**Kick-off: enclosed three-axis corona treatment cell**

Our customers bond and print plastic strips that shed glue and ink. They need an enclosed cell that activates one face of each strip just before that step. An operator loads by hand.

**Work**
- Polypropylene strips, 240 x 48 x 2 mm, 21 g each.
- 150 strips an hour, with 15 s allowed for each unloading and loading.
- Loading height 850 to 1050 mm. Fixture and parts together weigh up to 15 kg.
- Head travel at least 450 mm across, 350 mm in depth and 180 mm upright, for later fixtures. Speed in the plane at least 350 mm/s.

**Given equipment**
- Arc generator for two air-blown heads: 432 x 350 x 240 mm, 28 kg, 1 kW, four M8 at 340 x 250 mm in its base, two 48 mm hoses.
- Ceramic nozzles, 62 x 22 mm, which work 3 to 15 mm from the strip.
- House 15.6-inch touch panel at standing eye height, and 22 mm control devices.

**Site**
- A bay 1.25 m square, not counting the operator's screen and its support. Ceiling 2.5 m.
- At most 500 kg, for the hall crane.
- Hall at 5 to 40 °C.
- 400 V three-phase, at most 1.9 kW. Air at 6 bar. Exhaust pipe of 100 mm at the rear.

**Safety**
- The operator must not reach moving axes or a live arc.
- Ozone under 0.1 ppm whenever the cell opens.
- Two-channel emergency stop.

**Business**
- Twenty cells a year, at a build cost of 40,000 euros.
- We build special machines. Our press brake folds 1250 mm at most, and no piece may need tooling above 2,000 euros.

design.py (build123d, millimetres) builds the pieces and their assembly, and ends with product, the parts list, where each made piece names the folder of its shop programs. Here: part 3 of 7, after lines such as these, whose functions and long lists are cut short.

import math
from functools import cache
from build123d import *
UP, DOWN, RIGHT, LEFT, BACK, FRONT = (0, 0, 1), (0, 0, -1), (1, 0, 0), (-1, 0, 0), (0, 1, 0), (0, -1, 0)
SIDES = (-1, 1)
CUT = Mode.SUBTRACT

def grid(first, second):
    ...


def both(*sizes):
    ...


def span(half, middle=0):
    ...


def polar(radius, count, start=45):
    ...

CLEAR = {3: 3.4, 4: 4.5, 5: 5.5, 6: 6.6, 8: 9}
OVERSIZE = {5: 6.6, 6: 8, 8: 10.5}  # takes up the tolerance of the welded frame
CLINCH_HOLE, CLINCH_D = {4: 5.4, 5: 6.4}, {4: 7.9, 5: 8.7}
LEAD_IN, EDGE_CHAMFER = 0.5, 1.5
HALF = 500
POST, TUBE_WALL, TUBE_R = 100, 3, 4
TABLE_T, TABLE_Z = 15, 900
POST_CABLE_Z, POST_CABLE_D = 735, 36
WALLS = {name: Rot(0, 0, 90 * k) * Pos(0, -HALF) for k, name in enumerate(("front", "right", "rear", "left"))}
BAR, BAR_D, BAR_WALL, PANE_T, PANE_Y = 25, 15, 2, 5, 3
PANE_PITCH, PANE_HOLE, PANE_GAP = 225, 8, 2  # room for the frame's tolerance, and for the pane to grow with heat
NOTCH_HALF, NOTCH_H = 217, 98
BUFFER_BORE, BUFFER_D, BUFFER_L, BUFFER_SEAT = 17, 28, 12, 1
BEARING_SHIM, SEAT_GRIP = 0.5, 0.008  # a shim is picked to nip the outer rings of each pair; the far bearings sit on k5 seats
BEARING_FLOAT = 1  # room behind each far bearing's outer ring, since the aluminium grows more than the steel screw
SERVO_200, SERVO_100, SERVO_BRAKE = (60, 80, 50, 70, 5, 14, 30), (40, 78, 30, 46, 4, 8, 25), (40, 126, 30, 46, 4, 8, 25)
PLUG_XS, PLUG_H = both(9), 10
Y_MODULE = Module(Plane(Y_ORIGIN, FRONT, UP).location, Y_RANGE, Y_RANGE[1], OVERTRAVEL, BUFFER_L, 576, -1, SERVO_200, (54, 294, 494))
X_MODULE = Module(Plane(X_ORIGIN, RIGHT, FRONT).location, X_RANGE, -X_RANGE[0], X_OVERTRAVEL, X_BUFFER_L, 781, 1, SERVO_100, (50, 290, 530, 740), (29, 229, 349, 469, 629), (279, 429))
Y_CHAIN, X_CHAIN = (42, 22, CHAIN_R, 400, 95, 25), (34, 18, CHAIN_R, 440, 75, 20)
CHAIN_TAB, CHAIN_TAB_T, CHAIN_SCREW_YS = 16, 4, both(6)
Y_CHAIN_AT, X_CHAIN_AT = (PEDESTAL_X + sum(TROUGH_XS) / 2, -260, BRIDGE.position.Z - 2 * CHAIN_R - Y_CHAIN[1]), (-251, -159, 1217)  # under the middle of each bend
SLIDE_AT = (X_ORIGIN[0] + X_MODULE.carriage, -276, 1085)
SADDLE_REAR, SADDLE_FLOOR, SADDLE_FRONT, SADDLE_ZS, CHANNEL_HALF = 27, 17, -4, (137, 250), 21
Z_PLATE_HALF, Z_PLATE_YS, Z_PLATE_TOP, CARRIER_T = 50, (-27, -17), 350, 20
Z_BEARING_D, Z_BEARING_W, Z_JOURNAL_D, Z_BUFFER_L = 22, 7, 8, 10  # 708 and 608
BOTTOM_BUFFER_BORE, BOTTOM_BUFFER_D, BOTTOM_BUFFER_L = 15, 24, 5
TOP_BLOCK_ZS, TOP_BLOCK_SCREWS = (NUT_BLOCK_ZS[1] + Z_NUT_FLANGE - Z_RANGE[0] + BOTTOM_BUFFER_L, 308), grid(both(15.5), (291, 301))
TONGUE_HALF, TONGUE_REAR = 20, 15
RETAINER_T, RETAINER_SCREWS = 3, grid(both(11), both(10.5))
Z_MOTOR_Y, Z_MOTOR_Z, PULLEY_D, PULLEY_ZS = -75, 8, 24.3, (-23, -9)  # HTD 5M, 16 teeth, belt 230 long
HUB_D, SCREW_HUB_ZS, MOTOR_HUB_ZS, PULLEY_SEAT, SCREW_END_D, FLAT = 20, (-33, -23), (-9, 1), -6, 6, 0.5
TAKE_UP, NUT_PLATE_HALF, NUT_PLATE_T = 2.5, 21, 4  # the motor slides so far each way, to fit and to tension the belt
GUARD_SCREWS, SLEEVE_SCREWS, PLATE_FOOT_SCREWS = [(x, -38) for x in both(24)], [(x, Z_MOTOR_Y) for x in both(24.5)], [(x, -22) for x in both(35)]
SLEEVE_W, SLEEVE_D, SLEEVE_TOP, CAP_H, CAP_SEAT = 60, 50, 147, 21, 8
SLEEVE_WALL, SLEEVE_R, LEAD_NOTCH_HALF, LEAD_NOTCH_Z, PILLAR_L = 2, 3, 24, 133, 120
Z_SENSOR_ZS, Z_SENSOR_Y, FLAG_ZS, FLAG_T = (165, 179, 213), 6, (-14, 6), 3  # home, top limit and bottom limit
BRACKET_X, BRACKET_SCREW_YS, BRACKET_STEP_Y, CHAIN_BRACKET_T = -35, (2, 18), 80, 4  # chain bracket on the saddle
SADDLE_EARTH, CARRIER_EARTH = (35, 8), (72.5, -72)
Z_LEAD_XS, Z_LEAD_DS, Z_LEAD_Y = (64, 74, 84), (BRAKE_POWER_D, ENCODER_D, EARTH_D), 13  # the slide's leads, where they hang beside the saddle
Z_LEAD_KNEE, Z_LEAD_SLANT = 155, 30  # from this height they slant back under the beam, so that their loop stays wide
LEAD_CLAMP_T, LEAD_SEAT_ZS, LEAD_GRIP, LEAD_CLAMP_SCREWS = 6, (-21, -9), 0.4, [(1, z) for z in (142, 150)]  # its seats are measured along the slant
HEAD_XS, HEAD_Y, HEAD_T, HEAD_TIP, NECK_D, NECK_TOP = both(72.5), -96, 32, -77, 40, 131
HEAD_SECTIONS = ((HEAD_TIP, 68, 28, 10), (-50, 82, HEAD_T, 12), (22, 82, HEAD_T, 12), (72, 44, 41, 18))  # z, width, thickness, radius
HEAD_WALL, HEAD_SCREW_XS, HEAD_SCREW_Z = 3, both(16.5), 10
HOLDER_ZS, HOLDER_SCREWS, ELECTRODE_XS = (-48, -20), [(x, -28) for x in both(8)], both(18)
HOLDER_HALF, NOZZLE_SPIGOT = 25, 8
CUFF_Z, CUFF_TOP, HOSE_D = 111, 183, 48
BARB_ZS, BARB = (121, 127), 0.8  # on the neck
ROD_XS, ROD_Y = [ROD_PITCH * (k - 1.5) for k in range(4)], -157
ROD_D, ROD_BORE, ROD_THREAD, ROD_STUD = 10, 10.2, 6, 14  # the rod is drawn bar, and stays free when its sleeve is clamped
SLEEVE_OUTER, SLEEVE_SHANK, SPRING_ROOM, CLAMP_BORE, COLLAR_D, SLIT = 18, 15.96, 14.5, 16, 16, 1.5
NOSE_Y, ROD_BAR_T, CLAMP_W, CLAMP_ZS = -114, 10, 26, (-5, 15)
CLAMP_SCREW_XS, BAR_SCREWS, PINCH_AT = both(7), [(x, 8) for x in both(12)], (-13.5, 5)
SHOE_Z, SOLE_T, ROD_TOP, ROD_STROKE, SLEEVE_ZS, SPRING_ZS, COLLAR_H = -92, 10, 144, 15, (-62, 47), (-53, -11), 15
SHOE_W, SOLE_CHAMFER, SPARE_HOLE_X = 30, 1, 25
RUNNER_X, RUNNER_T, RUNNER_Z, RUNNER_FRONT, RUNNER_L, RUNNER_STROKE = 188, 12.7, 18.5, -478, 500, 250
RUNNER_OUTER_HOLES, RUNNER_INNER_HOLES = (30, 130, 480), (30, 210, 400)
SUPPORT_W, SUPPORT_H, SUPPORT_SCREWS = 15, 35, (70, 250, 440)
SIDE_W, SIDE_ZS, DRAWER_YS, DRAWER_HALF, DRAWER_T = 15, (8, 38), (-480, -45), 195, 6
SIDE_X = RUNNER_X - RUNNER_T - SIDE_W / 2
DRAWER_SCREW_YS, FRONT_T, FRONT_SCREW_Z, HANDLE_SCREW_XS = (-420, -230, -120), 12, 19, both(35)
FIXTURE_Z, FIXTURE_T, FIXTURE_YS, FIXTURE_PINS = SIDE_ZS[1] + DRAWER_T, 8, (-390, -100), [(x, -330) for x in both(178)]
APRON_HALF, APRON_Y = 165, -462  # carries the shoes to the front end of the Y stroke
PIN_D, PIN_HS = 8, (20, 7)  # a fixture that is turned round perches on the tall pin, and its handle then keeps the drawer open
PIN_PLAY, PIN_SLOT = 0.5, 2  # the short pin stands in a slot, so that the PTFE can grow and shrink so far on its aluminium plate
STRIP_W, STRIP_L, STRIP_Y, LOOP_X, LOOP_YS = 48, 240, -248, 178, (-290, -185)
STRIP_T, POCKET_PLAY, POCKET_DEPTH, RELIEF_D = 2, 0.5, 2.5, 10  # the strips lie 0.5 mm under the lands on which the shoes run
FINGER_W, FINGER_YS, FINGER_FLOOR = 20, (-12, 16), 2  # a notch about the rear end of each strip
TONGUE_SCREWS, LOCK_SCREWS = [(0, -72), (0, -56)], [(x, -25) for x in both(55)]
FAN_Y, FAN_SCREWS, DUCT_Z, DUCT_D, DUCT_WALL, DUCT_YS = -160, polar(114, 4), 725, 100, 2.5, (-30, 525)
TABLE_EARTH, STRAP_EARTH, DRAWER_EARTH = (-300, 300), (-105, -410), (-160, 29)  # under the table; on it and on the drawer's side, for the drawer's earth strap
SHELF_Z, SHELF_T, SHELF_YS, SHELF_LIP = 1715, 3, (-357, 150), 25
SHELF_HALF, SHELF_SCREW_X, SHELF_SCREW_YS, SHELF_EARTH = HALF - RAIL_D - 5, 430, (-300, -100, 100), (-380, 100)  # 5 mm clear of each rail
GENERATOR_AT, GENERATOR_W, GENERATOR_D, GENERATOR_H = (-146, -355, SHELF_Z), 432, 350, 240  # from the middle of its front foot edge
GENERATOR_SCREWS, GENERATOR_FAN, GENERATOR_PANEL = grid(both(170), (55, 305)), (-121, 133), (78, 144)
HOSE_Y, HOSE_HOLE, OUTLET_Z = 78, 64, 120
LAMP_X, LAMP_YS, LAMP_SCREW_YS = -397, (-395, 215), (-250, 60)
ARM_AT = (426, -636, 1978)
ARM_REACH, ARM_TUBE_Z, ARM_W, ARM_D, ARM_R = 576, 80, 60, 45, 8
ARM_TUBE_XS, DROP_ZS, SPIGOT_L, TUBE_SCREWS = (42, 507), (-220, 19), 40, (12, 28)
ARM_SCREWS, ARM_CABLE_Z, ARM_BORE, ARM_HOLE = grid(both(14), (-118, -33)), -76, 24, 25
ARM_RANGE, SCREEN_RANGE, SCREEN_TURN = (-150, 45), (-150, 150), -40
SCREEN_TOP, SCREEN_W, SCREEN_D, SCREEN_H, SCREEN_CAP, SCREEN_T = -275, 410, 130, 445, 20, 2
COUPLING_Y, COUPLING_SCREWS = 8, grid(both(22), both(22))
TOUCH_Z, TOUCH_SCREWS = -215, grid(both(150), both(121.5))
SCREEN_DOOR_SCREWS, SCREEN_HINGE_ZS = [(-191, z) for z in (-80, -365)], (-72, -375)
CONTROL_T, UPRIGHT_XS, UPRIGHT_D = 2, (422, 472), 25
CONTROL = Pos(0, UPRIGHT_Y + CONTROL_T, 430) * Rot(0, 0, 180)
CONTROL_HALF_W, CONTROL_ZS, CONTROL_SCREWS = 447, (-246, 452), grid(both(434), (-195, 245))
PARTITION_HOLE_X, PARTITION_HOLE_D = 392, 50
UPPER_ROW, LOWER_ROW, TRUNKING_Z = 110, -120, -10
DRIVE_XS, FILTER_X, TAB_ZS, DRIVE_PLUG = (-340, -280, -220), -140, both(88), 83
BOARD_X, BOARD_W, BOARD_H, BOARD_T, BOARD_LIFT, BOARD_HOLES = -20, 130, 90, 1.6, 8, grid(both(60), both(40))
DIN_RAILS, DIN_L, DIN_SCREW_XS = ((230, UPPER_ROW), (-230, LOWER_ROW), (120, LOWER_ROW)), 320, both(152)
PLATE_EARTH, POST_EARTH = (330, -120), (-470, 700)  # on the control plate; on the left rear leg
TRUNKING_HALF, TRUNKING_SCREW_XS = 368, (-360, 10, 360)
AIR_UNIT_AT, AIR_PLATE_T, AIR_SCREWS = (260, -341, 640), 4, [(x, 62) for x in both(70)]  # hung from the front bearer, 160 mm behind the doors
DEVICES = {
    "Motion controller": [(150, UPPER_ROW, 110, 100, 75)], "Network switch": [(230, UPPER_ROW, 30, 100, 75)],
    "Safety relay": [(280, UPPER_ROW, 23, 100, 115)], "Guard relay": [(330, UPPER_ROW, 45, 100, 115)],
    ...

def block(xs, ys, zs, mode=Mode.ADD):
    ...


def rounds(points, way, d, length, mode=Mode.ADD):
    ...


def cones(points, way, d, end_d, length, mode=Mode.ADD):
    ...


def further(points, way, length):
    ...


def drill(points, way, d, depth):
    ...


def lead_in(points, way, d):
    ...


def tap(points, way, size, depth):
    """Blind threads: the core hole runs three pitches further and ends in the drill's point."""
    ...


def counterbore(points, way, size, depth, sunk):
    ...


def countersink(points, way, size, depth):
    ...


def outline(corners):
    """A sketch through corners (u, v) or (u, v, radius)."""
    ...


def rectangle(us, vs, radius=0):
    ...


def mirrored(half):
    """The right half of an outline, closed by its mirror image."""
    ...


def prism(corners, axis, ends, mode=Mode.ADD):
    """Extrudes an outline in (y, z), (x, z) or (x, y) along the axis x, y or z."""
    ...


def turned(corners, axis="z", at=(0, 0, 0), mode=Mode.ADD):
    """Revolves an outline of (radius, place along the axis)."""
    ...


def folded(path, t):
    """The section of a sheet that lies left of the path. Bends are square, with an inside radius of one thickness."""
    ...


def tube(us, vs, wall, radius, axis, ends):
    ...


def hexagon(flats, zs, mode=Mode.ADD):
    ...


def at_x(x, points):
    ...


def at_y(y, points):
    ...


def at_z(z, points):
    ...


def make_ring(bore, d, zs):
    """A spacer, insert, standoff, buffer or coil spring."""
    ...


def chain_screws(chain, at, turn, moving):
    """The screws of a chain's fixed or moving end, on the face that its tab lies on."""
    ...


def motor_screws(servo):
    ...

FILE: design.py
def make_top_block():
    low, high = TOP_BLOCK_ZS
    with BuildPart() as part:
        prism(rectangle(span(TONGUE_HALF), (Z_PLATE_YS[1], TONGUE_REAR), 1), "z", TOP_BLOCK_ZS)
        drill([(0, 0, high)], DOWN, Z_BEARING_D, Z_BEARING_W + BEARING_FLOAT)
        lead_in([(0, 0, high)], DOWN, Z_BEARING_D)
        drill([(0, 0, high)], DOWN, BOTTOM_BUFFER_BORE, high - low)
        drill([(0, 0, low)], UP, BOTTOM_BUFFER_D + 0.5, BUFFER_SEAT)
        tap(at_y(Z_PLATE_YS[1], TOP_BLOCK_SCREWS), BACK, 4, 7.5)
    return part.part


Z_MOTOR_SCREWS = [(x, Z_MOTOR_Y + y) for x, y in motor_screws(SERVO_BRAKE)]
HEAD_SCREWS = [(x + step, HEAD_SCREW_Z) for x, step in grid(HEAD_XS, HEAD_SCREW_XS)]
WING_YS = (HEAD_Y + HEAD_T / 2, HEAD_Y + HEAD_T / 2 + 16)

def take_up_slots(points, width):
    with BuildSketch() as slots:
        with Locations(*points):
            SlotCenterToCenter(2 * TAKE_UP, width, rotation=90)
    extrude(slots.sketch, Z_MOTOR_Z, dir=UP, mode=CUT)


def make_head_carrier():
    """Stands under the upright plate, and carries the screw's bearings, the motor, the heads and the rod bar."""
    rear, body = Z_PLATE_YS[1], SLEEVE_W / 2
    with BuildPart() as part:
        prism(mirrored([(TONGUE_HALF, TONGUE_REAR, 4), (TONGUE_HALF, rear, 5.5), (Z_PLATE_HALF, rear), (Z_PLATE_HALF, rear - 16, 2), (body, rear - 16, 5.5), (body, WING_YS[1], 5.5),
                        (100, WING_YS[1], 4), (100, WING_YS[0]), (body, WING_YS[0], 5.5), (body, NOSE_Y)]), "z", (0, CARRIER_T))
        drill([(0, 0, 0)], UP, Z_BEARING_D, 2 * Z_BEARING_W + BEARING_SHIM)
        lead_in([(0, 0, 0)], UP, Z_BEARING_D)
        drill([(0, 0, 0)], UP, 15, CARRIER_T)
        prism(rectangle(span(20.5), span(20.5 + TAKE_UP, Z_MOTOR_Y), 3.5), "z", (Z_MOTOR_Z, CARRIER_T), CUT)
        take_up_slots([(0, Z_MOTOR_Y)], SERVO_BRAKE[2] + 1)
        take_up_slots(Z_MOTOR_SCREWS, CLEAR[4])
        tap(at_z(CARRIER_T, SLEEVE_SCREWS), DOWN, 4, 9.5)
        tap(at_z(CARRIER_T, [CARRIER_EARTH]), DOWN, 5, 8.5)
        drill(at_z(0, PLATE_FOOT_SCREWS), UP, CLEAR[5], CARRIER_T)
        tap(at_z(0, RETAINER_SCREWS + GUARD_SCREWS), UP, 3, 7)
        drill(at_y(WING_YS[0], HEAD_SCREWS), BACK, CLEAR[5], WING_YS[1] - WING_YS[0])
        tap(at_y(NOSE_Y, BAR_SCREWS), BACK, 5, 11.5)
    return part.part


def make_bearing_retainer():
    with BuildPart() as part:
        prism(rectangle(span(16), span(15), 3), "z", (-RETAINER_T, 0))
        drill([(0, 0, 0)], DOWN, 18.5, RETAINER_T)
        drill(at_z(0, RETAINER_SCREWS), DOWN, CLEAR[3], RETAINER_T)
    return part.part


def make_motor_nut_plate():
    """Takes the Z motor's four screws under the carrier's slots"""
    with BuildPart() as part:
        prism(rectangle(span(NUT_PLATE_HALF), span(NUT_PLATE_HALF), 3), "z", (-NUT_PLATE_T, 0))
        drill([(0, 0, 0)], DOWN, SERVO_BRAKE[2] + 1, NUT_PLATE_T)
        drill(at_z(0, motor_screws(SERVO_BRAKE)), DOWN, 4, NUT_PLATE_T)
    return part.part


def hub_screws(hub, radii):
    """Two set screws at right angles, so far from the axis; the first bears on the shaft's flat."""
    return [(Vector(way) * radius + Vector(0, 0, sum(hub) / 2), way) for way, radius in zip((RIGHT, BACK), radii)]


def make_pulley(bore, hub, flange=0):
    """Only the motor's pulley has flanges; the screw's slides into the slack belt"""
    low, high = PULLEY_ZS
    ends = min(low, hub[0]), max(PULLEY_SEAT, hub[1])
    with BuildPart() as part:
        rounds([(0, 0, low)], UP, PULLEY_D, high - low)
        drill(at_z(low + flange, polar(PULLEY_D / 2 - 0.5, 16)), UP, 3, high - low - 2 * flange)
        if flange:
            rounds([(0, 0, low), (0, 0, high - flange)], UP, 29, flange)
        rounds([(0, 0, ends[0])], UP, HUB_D, ends[1] - ends[0])
        drill([(0, 0, ends[0])], UP, bore, ends[1] - ends[0])
        for point, way in hub_screws(hub, (0, 0)):
            drill([point], way, 4, HUB_D / 2)
    return part.part


def make_belt():
    with BuildPart() as part:
        with BuildSketch(Plane.XY.offset(PULLEY_ZS[0] + 2.5)):
            with Locations((0, Z_MOTOR_Y / 2)):
                SlotCenterToCenter(-Z_MOTOR_Y, PULLEY_D + 3.6, rotation=90)
                SlotCenterToCenter(-Z_MOTOR_Y, PULLEY_D, rotation=90, mode=CUT)
        extrude(amount=9)
    return part.part


def make_belt_guard():
    """Open at the rear, where it runs into the saddle, and wider round the motor's nut plate."""
    half, wide, room, low = 19, NUT_PLATE_HALF + 3, NUT_PLATE_HALF + TAKE_UP + 3, SCREW_HUB_ZS[0] - 4
    plan = lambda wall: mirrored([(half - wall, TONGUE_REAR), (half - wall, Z_MOTOR_Y + room - wall), (wide - wall, Z_MOTOR_Y + room - wall, 3 - wall), (wide - wall, Z_MOTOR_Y - room + wall, 5 - wall)])
    with BuildPart() as part:
        prism(plan(0), "z", (low, 0))
        prism(rectangle(span(29), span(6, GUARD_SCREWS[0][1]), 3), "z", (-3, 0))
        prism(plan(2), "z", (low + 2, 0), CUT)
        drill(at_z(0, GUARD_SCREWS), DOWN, CLEAR[3], 3)
    return part.part


Z_PLUG_Z = Z_MOTOR_Z + SERVO_BRAKE[1] + PLUG_H / 2


def lead_notch(inset, ys, mode):
    prism(mirrored([(LEAD_NOTCH_HALF - inset, LEAD_NOTCH_Z + inset, 3.5 - inset), (LEAD_NOTCH_HALF - inset, SLEEVE_TOP)]), "y", ys, mode)


def make_motor_sleeve():
    """Stock tube. Its notch is open at the top: with the cap off, the plugged leads drop in or lift out."""
    with BuildPart() as part:
        tube(span(SLEEVE_W / 2), span(SLEEVE_D / 2), SLEEVE_WALL, SLEEVE_R, "z", (CARRIER_T, SLEEVE_TOP))
        lead_notch(0, (0, SLEEVE_D / 2), CUT)
    return part.part


def make_sleeve_grommet():
    """Lines the notch"""
    inside, outside = SLEEVE_D / 2 - SLEEVE_WALL, SLEEVE_D / 2
    with BuildPart() as part:
        lead_notch(0, (inside, outside), Mode.ADD)
        lead_notch(-2, (outside, outside + 1.5), Mode.ADD)
        block(span(LEAD_NOTCH_HALF + 2), (inside - 1.5, inside), (LEAD_NOTCH_Z + 3, SLEEVE_TOP - 1.5))
        lead_notch(1.5, (0, outside + 1.5), CUT)
    return part.part


def make_sleeve_pillar():
    """The cap's screws draw the sleeve down over two of these"""
    with BuildPart() as part:
        hexagon(6, (0, PILLAR_L))
        rounds([(0, 0, 0)], DOWN, 4, 8)
        drill([(0, 0, PILLAR_L)], DOWN, 4, 12)
    return part.part


def make_sleeve_cap():
    with BuildPart() as part:
        prism(rectangle(span(SLEEVE_W / 2 + 1), span(SLEEVE_D / 2 + 1), 4), "z", (0, CAP_H))
        chamfer(part.faces().sort_by(Axis.Z)[-1].edges(), EDGE_CHAMFER)
        prism(rectangle(span(19), span(SLEEVE_D / 2 - 2.1), 2), "z", (-1.2, 0))
        counterbore([(x, 0, CAP_H) for x, y in SLEEVE_SCREWS], DOWN, 4, CAP_H, CAP_H - CAP_SEAT)
    return part.part


def make_z_sensor():
    with BuildPart() as part:
        block((0, 6), (-16, 8), span(6))
        drill([(0, 0, 0)], RIGHT, CLEAR[3], 6)
    return part.part


def make_sensor_flag():
    with BuildPart() as part:
        prism(rectangle((-5, 10), FLAG_ZS, 1), "x", (0, FLAG_T))
        drill([(0, 0, 0)], RIGHT, CLEAR[3], FLAG_T)
    return part.part


def make_lead_clamp():
    """Holds the slide's leads off the X module at the saddle's foot. They snap in from the front, and their loop presses them into the seats"""
    face, front, rear, (low, high) = Z_PLATE_HALF + LEAD_CLAMP_T, -5, 10, LEAD_SEAT_ZS
    with BuildPart() as comb:
        block((face, Z_LEAD_XS[-1] + 6), (front, rear), LEAD_SEAT_ZS)
        for x, d in zip(Z_LEAD_XS, Z_LEAD_DS):
            mouth = 0.85 * d / 2
            drill([(x, 0, low)], UP, d - LEAD_GRIP, high - low)
            prism([(x + u, y) for u, y in mirrored([(mouth + LEAD_IN, front), (mouth, front + 2 * LEAD_IN), (mouth, 0)])], "z", LEAD_SEAT_ZS, CUT)
    with BuildPart() as part:
        prism(rectangle((SADDLE_FRONT, SADDLE_REAR - 1), (SADDLE_ZS[0] - 4, Z_LEAD_KNEE), 2), "x", (Z_PLATE_HALF, face))
        with Locations(Pos(0, Z_LEAD_Y, Z_LEAD_KNEE) * Rot(Z_LEAD_SLANT, 0, 0)):
            add(comb.part)
        drill(at_x(face, LEAD_CLAMP_SCREWS), LEFT, CLEAR[3], LEAD_CLAMP_T)
    return part.part


def make_chain_bracket():
    """Reaches over the X module, and steps up and aside to the moving end of its chain."""
    ends, top = [p - Vector(SLIDE_AT) for p in chain_screws(X_CHAIN, X_CHAIN_AT, 0, True)], SADDLE_ZS[1]
    front, rear, raised = SADDLE_FRONT - 1, ends[-1].Y + 10, ends[-1].Z
    (left, right), tip, elbow = span(12, BRACKET_X), ends[0].X + CHAIN_TAB / 2, ends[0].Y - 10
    with BuildPart() as part:
        prism(folded([(front, top), (BRACKET_STEP_Y, top), (BRACKET_STEP_Y, raised), (rear, raised)], CHAIN_BRACKET_T), "x", (left, tip))
        plan = [(left, front), (right, front), (right, elbow), (tip, elbow), (tip, rear), (left, rear)]
        prism([(x, y, 3) for x, y in plan], "z", (top, raised + CHAIN_BRACKET_T), Mode.INTERSECT)
        drill([(BRACKET_X, y, top) for y in BRACKET_SCREW_YS] + ends, UP, CLEAR[4], CHAIN_BRACKET_T)
    return part.part


# ================================================================ heads and hold-downs
def head_section(z, width, thickness, radius, wall=0):
    return Pos(0, 0, z) * outline(rectangle(span(width / 2 - wall), span(thickness / 2 - wall), radius - wall))


def head_body(wall, mode):
    loft([head_section(*section, wall) for section in HEAD_SECTIONS[1:]], ruled=True, mode=mode)
    rounds([(0, 0, HEAD_SECTIONS[-1][0])], UP, NECK_D - 2 * wall, NECK_TOP - HEAD_SECTIONS[-1][0], mode)


def make_head_shell():
    """Carries cold air only: it comes down the neck, passes the ceramic holder, and blows the arc out of the ceramic nozzle."""
    back = HEAD_T / 2
    with BuildPart() as part:
        head_body(0, Mode.ADD)
        cones([(0, 0, BARB_ZS[0])], UP, NECK_D + 2 * BARB, NECK_D, BARB_ZS[1] - BARB_ZS[0])
        head_body(HEAD_WALL, CUT)
        rounds([(x, back - 1, HEAD_SCREW_Z) for x in HEAD_SCREW_XS], FRONT, 13, 11)
        drill([(x, back, HEAD_SCREW_Z) for x in HEAD_SCREW_XS], FRONT, 6, 10.5)
        rounds(at_y(back - 1, HOLDER_SCREWS), FRONT, 12, back - 1 - 7)
        countersink(at_y(back, HOLDER_SCREWS), FRONT, 4, back - 7)
    return part.part


def make_arc_nozzle():
    """The ceramic chamber in which the arc burns. Its spigot enters the shell, and two webs tie it to the holder."""
    tip, joint = HEAD_SECTIONS[:2]
    spigot, bore = HEAD_WALL + 0.2, 2 * HEAD_WALL
    with BuildPart() as part:
        loft([head_section(*tip), head_section(*joint)], ruled=True)
        extrude(head_section(*joint, spigot), NOZZLE_SPIGOT, dir=UP)
        loft([head_section(*tip, HEAD_WALL), head_section(*joint, bore)], ruled=True, mode=CUT)
        extrude(head_section(*joint, bore), NOZZLE_SPIGOT, dir=UP, mode=CUT)
        for side in SIDES:
            block((side * HOLDER_HALF, side * (joint[1] / 2 - bore + 1)), span(2), (HOLDER_ZS[0], joint[0] + NOZZLE_SPIGOT))
    return part.part


def make_electrode_holder():
    low, high = HOLDER_ZS
    with BuildPart() as part:
        prism(rectangle(span(HOLDER_HALF), span(7), 2), "z", HOLDER_ZS)
        drill([(x, 0, low) for x in ELECTRODE_XS], UP, 3, 14)
        drill(at_y(7, HOLDER_SCREWS), FRONT, 4, 9)
    return part.part


ELECTRODE_D, ELECTRODE_SHANK, ELECTRODE_R, ELECTRODE_BEND, ELECTRODE_REACH, ELECTRODE_KNEE, ELECTRODE_HORN = 3, 16, 5, 60, 9, 130, 20


def make_electrode():
    """A hook, from the top of its shank. The arc strikes across the 7 mm between the knees of two, and is blown out along their horns, 54 mm from tip to tip."""
    with BuildPart() as part:
        with BuildLine(Plane.XZ) as path:
            Line((0, 0), (0, -ELECTRODE_SHANK))
            bend = JernArc((0, -ELECTRODE_SHANK), (0, -1), ELECTRODE_R, ELECTRODE_BEND)
            reach = PolarLine(bend @ 1, ELECTRODE_REACH, direction=bend % 1)
            knee = JernArc(reach @ 1, reach % 1, ELECTRODE_R, -ELECTRODE_KNEE)
            PolarLine(knee @ 1, ELECTRODE_HORN, direction=knee % 1)
        with BuildSketch():
            Circle(ELECTRODE_D / 2)
        sweep(path=path.wire())
    return part.part


def make_cuff():
    """Stretched 5% over the head's neck and its barb. The thread by which it screws onto the hose's helix is left off"""
    top, grip = CUFF_TOP - CUFF_Z, NECK_D / 2 - 1
    with BuildPart() as part:
        turned([(grip, 0), (23, 0), (23, 22), (30, 31, 4), (30, top, 2), (HOSE_D / 2 + 0.5, top), (HOSE_D / 2 + 0.5, 36), (17, 36), (17, NECK_TOP - CUFF_Z), (grip, NECK_TOP - CUFF_Z),
                (grip, BARB_ZS[1] - CUFF_Z), (grip + BARB, BARB_ZS[0] - CUFF_Z), (grip, BARB_ZS[0] - CUFF_Z)])
    return part.part


CLAMP_MID = sum(CLAMP_ZS) / 2
CLAMP_SCREWS = [(x + step, CLAMP_MID) for x, step in grid(ROD_XS, CLAMP_SCREW_XS)]


def make_rod_bar():
    with BuildPart() as part:
        block(span(ROD_XS[-1] + CLAMP_W / 2), (-ROD_BAR_T, 0), CLAMP_ZS)
        drill(at_y(0, BAR_SCREWS), FRONT, CLEAR[5], ROD_BAR_T)
        countersink(at_y(0, CLAMP_SCREWS), FRONT, 4, ROD_BAR_T)
        drill([(x, 0, CLAMP_MID) for x in both(ROD_XS[2] + SPARE_HOLE_X, ROD_XS[3] - SPARE_HOLE_X)], FRONT, CLEAR[6], ROD_BAR_T)  # for other tools
    return part.part


def make_rod_clamp():
    """About the rod. A screw across the slit draws it shut on the sleeve."""
    half, rear, front, (pinch_y, pinch_z) = CLAMP_W / 2, NOSE_Y - ROD_BAR_T - ROD_Y, -19.5, PINCH_AT
    with BuildPart() as part:
        prism(rectangle(span(half), (front, rear), 1), "z", CLAMP_ZS)
        drill([(0, 0, CLAMP_ZS[0])], UP, CLAMP_BORE, CLAMP_ZS[1] - CLAMP_ZS[0])
        lead_in([(0, 0, CLAMP_ZS[0])], UP, CLAMP_BORE)
        block(span(SLIT / 2), (front, 0), CLAMP_ZS, CUT)
        counterbore([(half, pinch_y, pinch_z)], LEFT, 4, half, 4.5)
        drill([(0, pinch_y, pinch_z)], LEFT, 4, half)
        drill([(half, 14, pinch_z)], LEFT, 6.5, CLAMP_W)  # weakens the jaws' root
        tap([(x, rear, CLAMP_MID) for x in CLAMP_SCREW_XS], FRONT, 4, 9.5)
    return part.part


def make_rod_sleeve():
    (low, high), room, shank = SLEEVE_ZS, SPRING_ROOM / 2, SLEEVE_SHANK / 2
    with BuildPart() as part:
        turned([(room, low), (SLEEVE_OUTER / 2 - LEAD_IN, low), (SLEEVE_OUTER / 2, low + LEAD_IN), (SLEEVE_OUTER / 2, CLAMP_ZS[0]), (shank, CLAMP_ZS[0]), (shank, high - LEAD_IN), (shank - LEAD_IN, high),
                (ROD_BORE / 2, high), (ROD_BORE / 2, SPRING_ZS[1]), (room, SPRING_ZS[1])])
    return part.part


ROD_SHOULDER, ROD_RELIEF, RELIEF_W = SPRING_ZS[0], 4.6, 2


def make_rod():
    r, stud, root, tip, relief = ROD_D / 2, ROD_THREAD / 2, ROD_RELIEF / 2, ROD_SHOULDER - ROD_STUD, ROD_SHOULDER - RELIEF_W
    with BuildPart() as part:
        turned([(0, tip), (root, tip), (stud, tip + stud - root), (stud, relief), (root, relief), (root, ROD_SHOULDER), (r, ROD_SHOULDER), (r, ROD_TOP - 1), (r - 1, ROD_TOP), (0, ROD_TOP)])
    return part.part


def make_shoe():
    """Glides on the land between two strips. Its sole overhangs their edges without touching them, and keeps them in their pockets under the air blast."""
    stop = SLEEVE_ZS[0] - ROD_STROKE
    with BuildPart() as part:
        prism(rectangle(span(SHOE_W / 2), span(SHOE_W / 2), 4), "z", (SHOE_Z, SHOE_Z + SOLE_T))
        chamfer(part.faces().sort_by(Axis.Z)[0].edges(), SOLE_CHAMFER)
        rounds([(0, 0, SHOE_Z + SOLE_T)], UP, 24, stop - SHOE_Z - SOLE_T)
        rounds([(0, 0, stop)], UP, 14, ROD_SHOULDER - stop)
        tap([(0, 0, ROD_SHOULDER)], DOWN, ROD_THREAD, ROD_STUD + 2)
    return part.part


SPRING_WIRE, SPRING_D, SPRING_FREE, SPRING_COILS = 0.8, 13.2, 52, 10


def make_rod_spring():
    return make_ring(SPRING_D - 2 * SPRING_WIRE, SPRING_D, (0, SPRING_ZS[1] - SPRING_ZS[0]))


def make_rod_collar():
    with BuildPart() as part:
        turned([(ROD_BORE / 2, 0), (COLLAR_D / 2, 0), (COLLAR_D / 2, COLLAR_H - LEAD_IN), (COLLAR_D / 2 - LEAD_IN, COLLAR_H), (ROD_BORE / 2, COLLAR_H)])
        drill([(0, 0, COLLAR_H / 2)], BACK, 3, 8)
    return part.part


# ================================================================ drawer
def make_runner_support():
    with BuildPart() as part:
        block(span(SUPPORT_W / 2), (0, RUNNER_L), (0, SUPPORT_H))
        countersink([(0, y, SUPPORT_H) for y in SUPPORT_SCREWS], DOWN, 5, SUPPORT_H)
        drill([(-SUPPORT_W / 2, y, RUNNER_Z) for y in RUNNER_OUTER_HOLES], RIGHT, CLEAR[4], SUPPORT_W)
    return part.part


def runner_room(steps, play):
    """A T-section across a runner, from steps of (depth, half height); x points from the support to the drawer."""
    (a, wide), (b, narrow), (c, _) = steps
    half = [(a - play, wide + play), (b + play, wide + play), (b + play, narrow + play), (c, narrow + play)]
    return half + [(u, -v) for u, v in reversed(half)]


RUNNER_MIDDLE, RUNNER_INNER, RUNNER_LUG = ((3, 16), (7.5, 13), (10.5, 0)), ((5.5, 9), (9, 7), (RUNNER_T, 0)), (440, 450)


def make_outer_runner():
    with BuildPart() as part:
        block((0, 9), (0, RUNNER_L), span(17.5))
        prism(runner_room(RUNNER_MIDDLE, 0.05), "y", (0, RUNNER_L), CUT)
        block((0, 3), (RUNNER_LUG[0] - RUNNER_STROKE, RUNNER_LUG[1]), span(3), CUT)
        drill([(0, y, 0) for y in RUNNER_OUTER_HOLES], RIGHT, 4, 3)
    return part.part


def make_middle_runner():
    with BuildPart() as part:
        prism(runner_room(RUNNER_MIDDLE, 0), "y", (0, RUNNER_L))
        prism(runner_room(RUNNER_INNER, 0.05), "y", (0, RUNNER_L), CUT)
        block((0.5, 3), RUNNER_LUG, span(2.5))
        block((3, 5.5), (RUNNER_LUG[0] - RUNNER_STROKE - 20, RUNNER_LUG[1] - 20), span(3), CUT)
    return part.part


def make_inner_runner():
    with BuildPart() as part:
        prism(runner_room(RUNNER_INNER, 0), "y", (0, RUNNER_L - 30))
        block((3.5, 5.5), [y - 20 for y in RUNNER_LUG], span(2.5))
        drill([(RUNNER_T, y, 0) for y in RUNNER_INNER_HOLES], LEFT, 4, 6.5)
    return part.part


def make_drawer_side():
    with BuildPart() as part:
        block(span(SIDE_W / 2), DRAWER_YS, SIDE_ZS)
        drill([(-SIDE_W / 2, RUNNER_FRONT + y, RUNNER_Z) for y in RUNNER_INNER_HOLES], RIGHT, CLEAR[4], SIDE_W)
        tap([(0, y, SIDE_ZS[1]) for y in DRAWER_SCREW_YS], DOWN, 5, 11.5)
        tap([(0, DRAWER_YS[0], FRONT_SCREW_Z)], BACK, 5, 14.5)
        drill(at_x(-SIDE_W / 2, [DRAWER_EARTH]), RIGHT, 5, SIDE_W)
    return part.part


def make_drawer_plate():
    with BuildPart() as part:
        prism(rectangle(span(DRAWER_HALF), DRAWER_YS, 3), "z", (0, DRAWER_T))
        countersink(at_z(DRAWER_T, grid(both(SIDE_X), DRAWER_SCREW_YS)), DOWN, 5, DRAWER_T)
        countersink(at_z(DRAWER_T, TONGUE_SCREWS), DOWN, 4, DRAWER_T)
        drill(at_z(0, FIXTURE_PINS), UP, 6, DRAWER_T)  # reamed for the locating pins
    return part.part


FRONT_HOLES = [(x, FRONT_SCREW_Z) for x in both(SIDE_X) + HANDLE_SCREW_XS]


def make_drawer_front():
    with BuildPart() as part:
        block(span(DRAWER_HALF), (-FRONT_T, 0), (4, 36))
        drill(at_y(0, FRONT_HOLES), FRONT, CLEAR[5], FRONT_T)
    return part.part


def make_drawer_pane():
    with BuildPart() as part:
        prism(rectangle(span(NOTCH_HALF - 2), (2, NOTCH_H - 2), 3), "y", (-PANE_T, 0))
        drill(at_y(0, FRONT_HOLES), FRONT, 6.5, PANE_T)
    return part.part


HANDLE_SECTION = [(0, -9), (0, 11), (-44, 11), (-44, -9), (-38, -9), (-38, 5), (-15, 5), (-15, -9)]


def make_drawer_handle():
    """With a finger groove underneath."""
    with BuildPart() as part:
        prism(HANDLE_SECTION, "x", span(56))
        chamfer(part.faces().sort_by(Axis.Z)[-1].edges(), EDGE_CHAMFER)
        tap([(x, 0, 0) for x in HANDLE_SCREW_XS], FRONT, 5, 9.5)
    return part.part


POCKET_HALVES = (STRIP_W / 2 + POCKET_PLAY, STRIP_L / 2 + POCKET_PLAY)


def pocket_outline(x, grow=0):
    return rectangle(span(POCKET_HALVES[0] + grow, x), span(POCKET_HALVES[1] + grow, STRIP_Y))


def make_fixture():
    """PTFE, on which the arc leaves no track. Each pocket has a lead-in, reliefs for square corners and a finger notch."""
    half, (front, rear), floor = DRAWER_HALF - 3, FIXTURE_YS, FIXTURE_T - POCKET_DEPTH
    with BuildPart() as part:
        prism(mirrored([(APRON_HALF, APRON_Y, 6), (APRON_HALF, front, 6), (half, front, 15), (half, rear, 15)]), "z", (0, FIXTURE_T))
        for x in ROD_XS:
            prism(pocket_outline(x), "z", (floor, FIXTURE_T), CUT)
            loft([Pos(0, 0, FIXTURE_T - EDGE_CHAMFER + grow) * outline(pocket_outline(x, grow)) for grow in (0, EDGE_CHAMFER)], ruled=True, mode=CUT)
            drill([(u, v, floor) for u, v, _ in pocket_outline(x, -1.5)], UP, RELIEF_D, POCKET_DEPTH)
            prism(rectangle(span(FINGER_W / 2, x), [STRIP_Y + STRIP_L / 2 + y for y in FINGER_YS], 8), "z", (FINGER_FLOOR, FIXTURE_T), CUT)
        drill(at_z(0, FIXTURE_PINS[:1]), UP, PIN_D + PIN_PLAY, FIXTURE_T)
        with BuildSketch():
            with Locations(FIXTURE_PINS[1]):
                SlotCenterToCenter(2 * PIN_SLOT, PIN_D + PIN_PLAY)
        extrude(amount=FIXTURE_T, mode=CUT)
        countersink(at_z(0, grid(both(LOOP_X), LOOP_YS)), UP, 4, FIXTURE_T)
    return part.part


def make_locating_pin(height):
    """From its shoulder; the taper draws the fixture in from 2 mm aside."""
    r, shank = PIN_D / 2, 3.04  # over the knurl, in a hole reamed to 6
    with BuildPart() as part:
        turned([(0, -DRAWER_T), (shank - LEAD_IN, -DRAWER_T), (shank, LEAD_IN - DRAWER_T), (shank, 0), (r, 0), (r, height - 4), (r - 2, height), (0, height)])
    return part.part


def make_strip():
    with BuildPart() as part:
        block(span(STRIP_W / 2), span(STRIP_L / 2), (0, STRIP_T))
    return part.part


def make_loop_handle():
    first, last = LOOP_YS
    with BuildPart() as part:
        with BuildLine(Plane.YZ) as path:
            FilletPolyline((first, 0), (first, 33), (last, 33), (last, 0), radius=14)
        with BuildSketch():
            with Locations((0, first)):
                Circle(4)
        sweep(path=path.wire())
        drill([(0, y, 0) for y in LOOP_YS], UP, 4, 10)
    return part.part


LOCK_H = 50


def make_guard_lock():
    """The runners stop the drawer 2 mm before it, and a solenoid holds the tongue."""
    with BuildPart() as part:
        prism([(-70, 0), (70, 0), (70, LOCK_H, 14), (-70, LOCK_H, 3)], "y", (DRAWER_YS[1] + 2, -5))
        block(span(11), (DRAWER_YS[1], -20), (SIDE_ZS[1] - 5, SIDE_ZS[1] + 1), CUT)
        counterbore(at_z(LOCK_H, LOCK_SCREWS), DOWN, 5, LOCK_H, 20)
    return part.part


def make_lock_cover():
    with BuildPart() as part:
        prism(rectangle((-40, 18), (-36, -14), 3), "z", (LOCK_H, LOCK_H + 4))
    return part.part


def make_lock_tongue():
    with BuildPart() as part:
        prism(rectangle(span(10), (-80, -23), 4), "z", (-4, 0))
        drill(at_z(0, TONGUE_SCREWS), DOWN, 4, 4)
        block(span(5), (-36, -29), (-4, 0), CUT)
    return part.part


def make_exhaust_fan():
    """A radial fan, from the table's underside"""
    axis = DUCT_Z - TABLE_Z + TABLE_T
    with BuildPart() as part:
        turned([(100, 0), (125, 0), (125, -10), (104, -10), (56, -60), (56, axis + 62), (110, axis + 62, 15), (110, axis - 62, 15), (45, axis - 62), (45, axis - 110, 5), (0, axis - 110),
                (0, axis - 58), (106, axis - 58, 11), (106, axis + 58, 11), (52, axis + 58), (52, -58), (100, -8)])
        rounds([(0, 90, axis)], BACK, DUCT_D + 8, DUCT_YS[0] - FAN_Y - 90 + 30)
        drill([(0, 60, axis)], BACK, DUCT_D - 2 * DUCT_WALL, 120)
        drill([(0, DUCT_YS[0] - FAN_Y, axis)], BACK, DUCT_D + 0.2, 30)
        rounds([(0, 0, axis - 58)], UP, 150, 4)
        with Locations((0, 0, axis - 54)):
            with PolarLocations(58, 12):
                Box(32, 2, 90, align=(Align.CENTER, Align.CENTER, Align.MIN))
        drill(at_z(0, FAN_SCREWS), DOWN, 5, 10)
    return part.part


def make_exhaust_duct():
    return make_ring(DUCT_D - 2 * DUCT_WALL, DUCT_D, (0, DUCT_YS[1] - DUCT_YS[0]))


# ================================================================ shelf and generator
HOSE_XS = [SLIDE_AT[0] + x for x in HEAD_XS]


def make_shelf():
    """Lies on two ledges."""
    front, rear = SHELF_YS
    with BuildPart() as part:
        prism(folded([(rear, -SHELF_LIP), (rear, 0), (front, 0), (front, -SHELF_LIP)], SHELF_T), "x", span(SHELF_HALF))
        drill(at_z(0, grid(both(SHELF_SCREW_X), SHELF_SCREW_YS)), DOWN, PANE_HOLE, SHELF_T)
        drill([(GENERATOR_AT[0] + x, GENERATOR_AT[1] + y, 0) for x, y in GENERATOR_SCREWS], DOWN, CLEAR[8], SHELF_T)
        drill([(x, HOSE_Y, 0) for x in HOSE_XS], DOWN, HOSE_HOLE, SHELF_T)
        drill([(LAMP_X, y, 0) for y in LAMP_SCREW_YS], DOWN, CLEAR[6], SHELF_T)
    return part.part


def make_lamp():
    with BuildPart() as part:
        prism(rectangle(span(12), (-36, -23.5), 3), "y", LAMP_YS)
        for y in LAMP_SCREW_YS:
            block(span(9), span(20, y), (-24, 0))
        drill([(0, y, 0) for y in LAMP_SCREW_YS], DOWN, 6, 15)
    return part.part


OUTLET_XS = [x - GENERATOR_AT[0] for x in HOSE_XS]


def make_generator_case():
    """With two outlet elbows on its back; the hoses screw into them."""
    half, drop = GENERATOR_W / 2, HOSE_Y - GENERATOR_AT[1]
    with BuildPart() as part:
        tube(span(half), (0, GENERATOR_D), 2, 14, "z", (0, GENERATOR_H))
        for z in (0, GENERATOR_H - 2):
            prism(rectangle(span(half), (0, GENERATOR_D), 14), "z", (z, z + 2))
        rounds(at_z(0, GENERATOR_SCREWS), UP, 20, 12)
        drill(at_z(0, GENERATOR_SCREWS), UP, 8, 10)
        drill(at_y(0, [GENERATOR_FAN]), BACK, 114, 2)
        for x in OUTLET_XS:
            with BuildLine(mode=Mode.PRIVATE) as path:
                FilletPolyline((x, GENERATOR_D - 2, OUTLET_Z), (x, drop, OUTLET_Z), (x, drop, 20), radius=45)
            for d, mode in ((58, Mode.ADD), (HOSE_D + 1, CUT)):
                sweep(Plane((x, GENERATOR_D - 2, OUTLET_Z), z_dir=BACK) * Face(Wire.make_circle(d / 2)), path.wire(), mode=mode)
    return part.part


def make_generator_panel():
    with BuildPart() as part:
        prism(rectangle(span(97), span(71), 4), "y", (-2, 0))
    return part.part


def make_fan_guard():
    with BuildPart() as part:
        with BuildSketch(Plane.XZ):
            RectangleRounded(124, 124, 7)
            with BuildSketch(mode=CUT):
                Circle(68)
                Rectangle(114, 114, mode=Mode.INTERSECT)
            for radius in range(9, 62, 12):
                with BuildSketch():
                    Circle(radius + 1)
                    Circle(radius - 1, mode=CUT)
            with PolarLocations(32, 5, 55):
                Rectangle(64, 2)
            Rectangle(124, 124, mode=Mode.INTERSECT)
        extrude(amount=8)
        corners = at_y(-8, grid(both(52.5), both(52.5)))
        cones(corners, FRONT, 8, 6, 2)  # the heads of its screws
        drill(further(corners, FRONT, 2), BACK, 3, 1.5)
    return part.part

def make_air_filter():
    with BuildPart() as part:
        rounds([(0, 0, 0)], BACK, 114, 2)
        block(span(60), (2, 14), span(60))
    return part.part


def make_blower():
    x, z = GENERATOR_FAN
    with BuildPart() as part:
        block(span(45, x), (90, 170), (2, z - 60))
        rounds([(x, 90, z)], BACK, 150, 80)
        rounds([(x, 14, z)], BACK, 100, 76)
        rounds([(OUTLET_XS[0], 170, OUTLET_Z)], BACK, 56, 130)
        block((OUTLET_XS[0] - 35, OUTLET_XS[1] + 35), (300, GENERATOR_D - 2), span(35, OUTLET_Z))
    return part.part


def make_transformer():
    with BuildPart() as part:
        block((0, 170), (120, 200), (2, 150))
        block((45, 125), (120, 200), (42, 110), CUT)
        for x in (22, 148):
            prism(rectangle(span(38, x), (100, 220), 15), "z", (46, 106))
    return part.part


# ================================================================ screen arm
def sector(radii, zs, angles, mode):
    plane = Plane.XZ.rotated((0, 0, angles[0]))
    revolve(plane * outline(rectangle(radii, zs)), Axis.Z, angles[1] - angles[0], mode=mode)


def swivel_socket(d, angles):
    """The ring of a swivel from z = 0 to 20. The other part's lug runs in its groove, between the angles."""
    turned([(ARM_BORE / 2, 0), (d / 2, 0, 2), (d / 2, 20), (30.05, 20), (30.05, 10), (35.1, 10), (35.1, 5), (ARM_BORE / 2, 5)])
    sector((35, 42), (5, 10), (angles[0] - 5, angles[1] + 5), CUT)


def swivel_spigot(d, top):
    turned([(ARM_BORE / 2, 5.05), (35, 5.05), (35, 9.95), (30, 9.95), (30, 20.05), (d / 2, 20.05), (d / 2, top, 3), (ARM_BORE / 2, top)])
    sector((34, 41.9), (5.05, 9.95), span(5), Mode.ADD)


def arm_section(grow=0):
    return rectangle(span(ARM_W / 2 + grow), span(ARM_D / 2 + grow), ARM_R + grow)


def tube_spigot(face):
    """Enters an arm tube along the plane's z; two screws from the rear hold it."""
    extrude(face * outline(arm_section(-TUBE_WALL - 0.1)), SPIGOT_L, dir=face.z_dir)
    drill([face.origin + face.z_dir * s + Vector(0, ARM_D / 2) for s in TUBE_SCREWS], FRONT, 5, ARM_D / 2)


def along(corners, radius, section, mode=Mode.ADD):
    with BuildLine(mode=Mode.PRIVATE) as path:
        FilletPolyline(*corners, radius=radius)
    way = Vector(corners[1]) - Vector(corners[0])
    across = Vector(BACK).cross(way) if abs(way.Y) < 1e-6 else Vector(RIGHT)
    sweep(Plane(corners[0], across, way) * section, path.wire(), mode=mode)


def bore_section():
    return Face(Wire.make_circle(ARM_BORE / 2))


def make_wall_joint():
    wall = -HALF - ARM_AT[1]
    # place and tilt of each section of the bend, its width, depth and radius
    rows = (((0, 0, 0), 0, 76, 80, 34), ((0, 9, -36), 25, 70, 78, 30), ((0, 36, -62), 55, 60, 70, 24), ((0, 76, -72), 85, 52, 62, 18), ((0, wall - 15, -74), 90, 48, 60, 14))
    with BuildPart() as part:
        loft([Pos(at) * Rot(tilt, 0, 0) * outline(rectangle(span(w / 2), span(d / 2), r)) for at, tilt, w, d, r in rows])
        prism(rectangle(span(26), (-128, -23), 6), "y", (wall - 15, wall))
        swivel_socket(104, ARM_RANGE)
        along([(0, 0, 1), (0, 0, ARM_CABLE_Z), (0, wall, ARM_CABLE_Z)], 70, bore_section(), CUT)
        counterbore(at_y(wall - 15, ARM_SCREWS), BACK, 6, 15, 6)
    return part.part


def make_wall_elbow():
    corners = [(0, 0, 29), (0, 0, ARM_TUBE_Z), (ARM_TUBE_XS[0], 0, ARM_TUBE_Z)]
    with BuildPart() as part:
        swivel_spigot(104, 29)
        along(corners, 38, outline(rectangle(span(33), span(28), 12)))
        tube_spigot(Plane(corners[-1], UP, RIGHT))
        along([(0, 0, 28), corners[1], (ARM_TUBE_XS[0] + SPIGOT_L, 0, ARM_TUBE_Z)], 38, bore_section(), CUT)
    return part.part


def arm_tube(length):
    with BuildPart() as part:
        tube(span(ARM_W / 2), span(ARM_D / 2), TUBE_WALL, ARM_R, "z", (0, length))
        drill([(0, ARM_D / 2, z) for s in TUBE_SCREWS for z in (s, length - s)], FRONT, CLEAR[5], TUBE_WALL)
    return part.part


def make_arm_tube():
    return arm_tube(ARM_TUBE_XS[1] - ARM_TUBE_XS[0])


def make_drop_tube():
    return arm_tube(DROP_ZS[1] - DROP_ZS[0])


def make_arm_elbow():
    start, corner, end = (ARM_TUBE_XS[1], 0, ARM_TUBE_Z), (ARM_REACH, 0, ARM_TUBE_Z), (ARM_REACH, 0, DROP_ZS[1])
    with BuildPart() as part:
        along([start, corner, end], 46, outline(arm_section(1.5)))
        tube_spigot(Plane(start, UP, LEFT))
        tube_spigot(Plane(end, RIGHT, DOWN))
        along([*further([start], LEFT, SPIGOT_L), corner, *further([end], DOWN, SPIGOT_L)], 46, bore_section(), CUT)
    return part.part


def make_coupling_ring():
    """Drawn upside down, from the end of the drop tube."""
    with BuildPart() as part:
        swivel_socket(100, [-SCREEN_TURN - a for a in reversed(SCREEN_RANGE)])
        tube_spigot(Plane((0, 0, 0), RIGHT, DOWN))
        drill([(0, 0, 1)], DOWN, ARM_BORE, SPIGOT_L + 1)
    return part.part


def make_coupling_base():
    """Drawn upside down, like its ring."""
    foot = DROP_ZS[0] - SCREEN_TOP
    with BuildPart() as part:
        swivel_spigot(100, 36)
        prism(rectangle(span(32), span(32), 5), "z", (36, foot))
        drill([(0, 0, foot)], DOWN, ARM_BORE, foot)
        drill(at_z(foot, COUPLING_SCREWS), DOWN, 5, 14)
    return part.part


CAP_FLOOR, CAP_R = 6, 12


def screen_cap():
    block(span(SCREEN_W / 2), span(SCREEN_D / 2), (-SCREEN_CAP, 0))
    fillet(faces().sort_by(Axis.Z)[-1].edges(), CAP_R)
    prism(rectangle(span(SCREEN_W / 2 - 8), span(SCREEN_D / 2 - 8), 10), "z", (-SCREEN_CAP, -CAP_FLOOR), CUT)


def make_screen_top():
    with BuildPart() as part:
        screen_cap()
        drill([(0, COUPLING_Y, 0)], DOWN, 32, CAP_FLOOR)
        drill([(x, COUPLING_Y + y, 0) for x, y in COUPLING_SCREWS], DOWN, CLEAR[5], CAP_FLOOR)
    return part.part


def make_screen_bottom():
    with BuildPart() as part:
        screen_cap()
    return part.part


SCREEN_ZS = (SCREEN_CAP - SCREEN_H, -SCREEN_CAP)


def make_screen_shell():
    x, y = SCREEN_W / 2, SCREEN_D / 2
    with BuildPart() as part:
        prism(folded([(22 - x, y), (-x, y), (-x, -y), (x, -y), (x, y), (x - 22, y)], SCREEN_T), "z", SCREEN_ZS)
        prism(rectangle(span(178), span(115.5, TOUCH_Z), 2), "y", (-y, SCREEN_T - y), CUT)
        drill([(u, -y, TOUCH_Z + v) for u, v in TOUCH_SCREWS], BACK, CLEAR[4], SCREEN_T)
        drill(at_y(y, SCREEN_DOOR_SCREWS), FRONT, CLINCH_HOLE[4], SCREEN_T)
    return part.part


def make_screen_door():
    """Screwed shut"""
    with BuildPart() as part:
        prism(rectangle((4 - SCREEN_W / 2, SCREEN_W / 2 - 8), (SCREEN_ZS[0] + 4, SCREEN_ZS[1] - 4), 3), "y", (0, SCREEN_T))
        drill(at_y(0, SCREEN_DOOR_SCREWS), BACK, CLEAR[4], SCREEN_T)
    return part.part


def make_hinge_pin():
    """The lower half of a lift-off hinge, about its axis."""
    with BuildPart() as part:
        turned([(0, -20), (5, -20, 3), (5, 0), (2.5, 0), (2.5, 10), (0, 10)])
        block((-4, 0), (-6, -3), (-17, 0))
    return part.part


def make_hinge_socket():
    with BuildPart() as part:
        turned([(2.55, 0), (5, 0), (5, 20, 3), (0, 20), (0, 11), (2.55, 11)])
        block((-20, -3), (-4, -1), (0, 17))
    return part.part


def make_touch_panel():
    with BuildPart() as part:
        prism(rectangle(span(190), span(127.5), 3), "y", (-7, 0))
        prism(rectangle(span(177), span(114.5), 3), "y", (0, 50))
        block(span(173.2), (-7, -6), span(101.2), CUT)
        drill(at_y(0, TOUCH_SCREWS), FRONT, 4, 5.5)
    return part.part


def make_touch_glass():
    with BuildPart() as part:
        block(span(172), (-7, -6), span(100))
    return part.part


# ================================================================ control plate
TAB_SCREWS = [(x, UPPER_ROW + z) for x, z in grid((*DRIVE_XS, FILTER_X), TAB_ZS)]
DIN_SCREWS = [(x + step, z) for x, z in DIN_RAILS for step in DIN_SCREW_XS]
TRUNKING_SCREWS = [(x, TRUNKING_Z) for x in TRUNKING_SCREW_XS]
DEVICE_SCREWS = TAB_SCREWS + DIN_SCREWS + TRUNKING_SCREWS
PARTITION_HOLES = [(x, POST_CABLE_Z - CONTROL.position.Z) for x in both(PARTITION_HOLE_X)]
STANDOFFS = [(BOARD_X + x, UPPER_ROW + z) for x, z in BOARD_HOLES]


def make_control_plate():
    low, high = CONTROL_ZS
    with BuildPart() as part:
        prism(folded([(-12, low), (CONTROL_T, low), (CONTROL_T, high), (-12, high)], CONTROL_T), "x", span(CONTROL_HALF_W))
        drill(at_y(0, PARTITION_HOLES), BACK, PARTITION_HOLE_D, CONTROL_T)
        drill([(0, 0, DUCT_Z - CONTROL.position.Z)], BACK, DUCT_D + 6, CONTROL_T)
        drill(at_y(0, CONTROL_SCREWS), BACK, OVERSIZE[6], CONTROL_T)
        drill(at_y(0, DEVICE_SCREWS), BACK, CLINCH_HOLE[4], CONTROL_T)
        drill(at_y(0, STANDOFFS), BACK, 4.2, CONTROL_T)
        drill(at_y(0, [PLATE_EARTH]), BACK, CLINCH_HOLE[5], CONTROL_T)
    return part.part


def make_earth_lug():
    with BuildPart() as part:
        prism(rectangle(span(5), (-5, 10), 4), "z", (0, 1))
        prism(rectangle(span(3), (0, 6), 2), "y", (9, 20))
        drill([(0, 0, 0)], UP, 5.3, 1)
    return part.part


def tabbed(width, depth):
    block(span(width / 2), (-depth, 0), span(75))
    block(span(width / 2), (-2, 0), span(95))
    drill([(0, 0, z) for z in TAB_ZS], FRONT, CLEAR[4], 2)


def make_servo_drive():
    with BuildPart() as part:
        tabbed(40, 135)
        for x in (8, 13, 18):  # heat sink
            block(span(1, x), (-70, -8), span(75), CUT)
        for low, high in ((-65, -20), (-10, 20), (30, 60)):  # plugs
            block((-14, 0), (-147, -135), (low, high))
        block(span(18), (-58, -10), (-DRIVE_PLUG, -75))
    return part.part


def make_mains_filter():
    with BuildPart() as part:
        tabbed(50, 75)
    return part.part


def make_din_rail():
    """EN 60715, 35 x 7.5"""
    with BuildPart() as part:
        half = [(0, 13.5), (-6.5, 13.5), (-6.5, 17.5), (-7.5, 17.5), (-7.5, 12.5), (-1, 12.5)]
        prism(half + [(u, -v) for u, v in reversed(half)], "x", span(DIN_L / 2))
        drill([(x, 0, 0) for x in DIN_SCREW_XS], FRONT, CLEAR[4], 1)
    return part.part


def make_device(name):
    """A unit whose foot clips over the lips of the rail."""
    x, z, width, height, depth = DEVICES[name][0]
    with BuildPart() as part:
        prism([(-4, -height / 2), (-4, height / 2), (-0.7 * depth, height / 2), (-0.7 * depth, 0.3 * height), (-depth, 0.3 * height, 2), (-depth, -0.3 * height, 2),
               (-0.7 * depth, -0.3 * height), (-0.7 * depth, -height / 2)], "x", span(width / 2))
        foot = [(-7.5, 17.55), (-6.5, 17.55), (-6.5, 16.75), (-4, 17.75)]
        prism(foot + [(u, -v) for u, v in reversed(foot)], "x", span(width / 2), CUT)
    return part.part


SLOT_PITCH = 10


def make_trunking():
    """Its fingers are broken out where the thick cables leave."""
    terminals = DEVICES["Load terminals"][0]
    with BuildPart() as part:
        block(span(TRUNKING_HALF), (-60, 0), span(20))
        block(span(TRUNKING_HALF), (-60, -2), span(18), CUT)
        with Locations(*[(x, -35, 0) for x in range(-360, 361, SLOT_PITCH)]):
            Box(5.5, 50, 40, mode=CUT)
        for x in DRIVE_XS:
            block(span(2 * SLOT_PITCH, x), (-60, -10), (0, 20), CUT)
        block(span(6 * SLOT_PITCH, terminals[0]), (-60, -10), (-20, 0), CUT)
        drill([(x, 0, 0) for x in TRUNKING_SCREW_XS], FRONT, CLEAR[4], 2)
    return part.part


def make_air_unit():
    """Lockable valve, filter-regulator, pressure switch and purge regulator in a row; ports G1/4."""
    with BuildPart() as part:
        block(span(80), (-3, 0), (-20, 70))
        block(span(80), (-46, -3), span(20))
        for x, d, up, down in ((60, 24, 22, 0), (18, 34, 34, 70), (-22, 20, 26, 0), (-58, 28, 30, 0)):
            rounds([(x, -26, -20 - down)], UP, d, 40 + up + down)
        rounds([(x, -46, 0) for x in (18, -58)], FRONT, 34, 14)
        drill(at_y(0, AIR_SCREWS), FRONT, CLEAR[4], 3)
    return part.part


def make_interface_board():
    with BuildPart() as part:
        prism(rectangle(span(BOARD_W / 2), span(BOARD_H / 2)), "z", (0, BOARD_T))
        drill(at_z(0, BOARD_HOLES), UP, 3.2, BOARD_T)
    return part.part


# ================================================================ placing
COPIES = []  # piece, copy, sub-assembly, placed shape


def fit(piece, shape, **places):
    """Copies of a piece, at the places given for each sub-assembly."""
    placed = []
    for unit, spots in places.items():
        for spot in spots if isinstance(spots, list) else [spots]:
            placed.append(spot * shape)
            COPIES.append((piece, f"{piece}-{sum(c[0] == piece for c in COPIES) + 1}", unit, placed[-1]))
    return placed


def on(frame, places):
    return [frame * place for place in places]


def spots(points):
    return [Pos(p) for p in points]


def walls(places, names=WALLS):
    return {name: on(WALLS[name], places) for name in names}


def modules(role, places):
    """The same piece in the Y and the X module; places gives its places in one of them."""
    return {f"{axis}_{role}": on(module.place, places(module)) for axis, module in (("y", Y_MODULE), ("x", X_MODULE))}
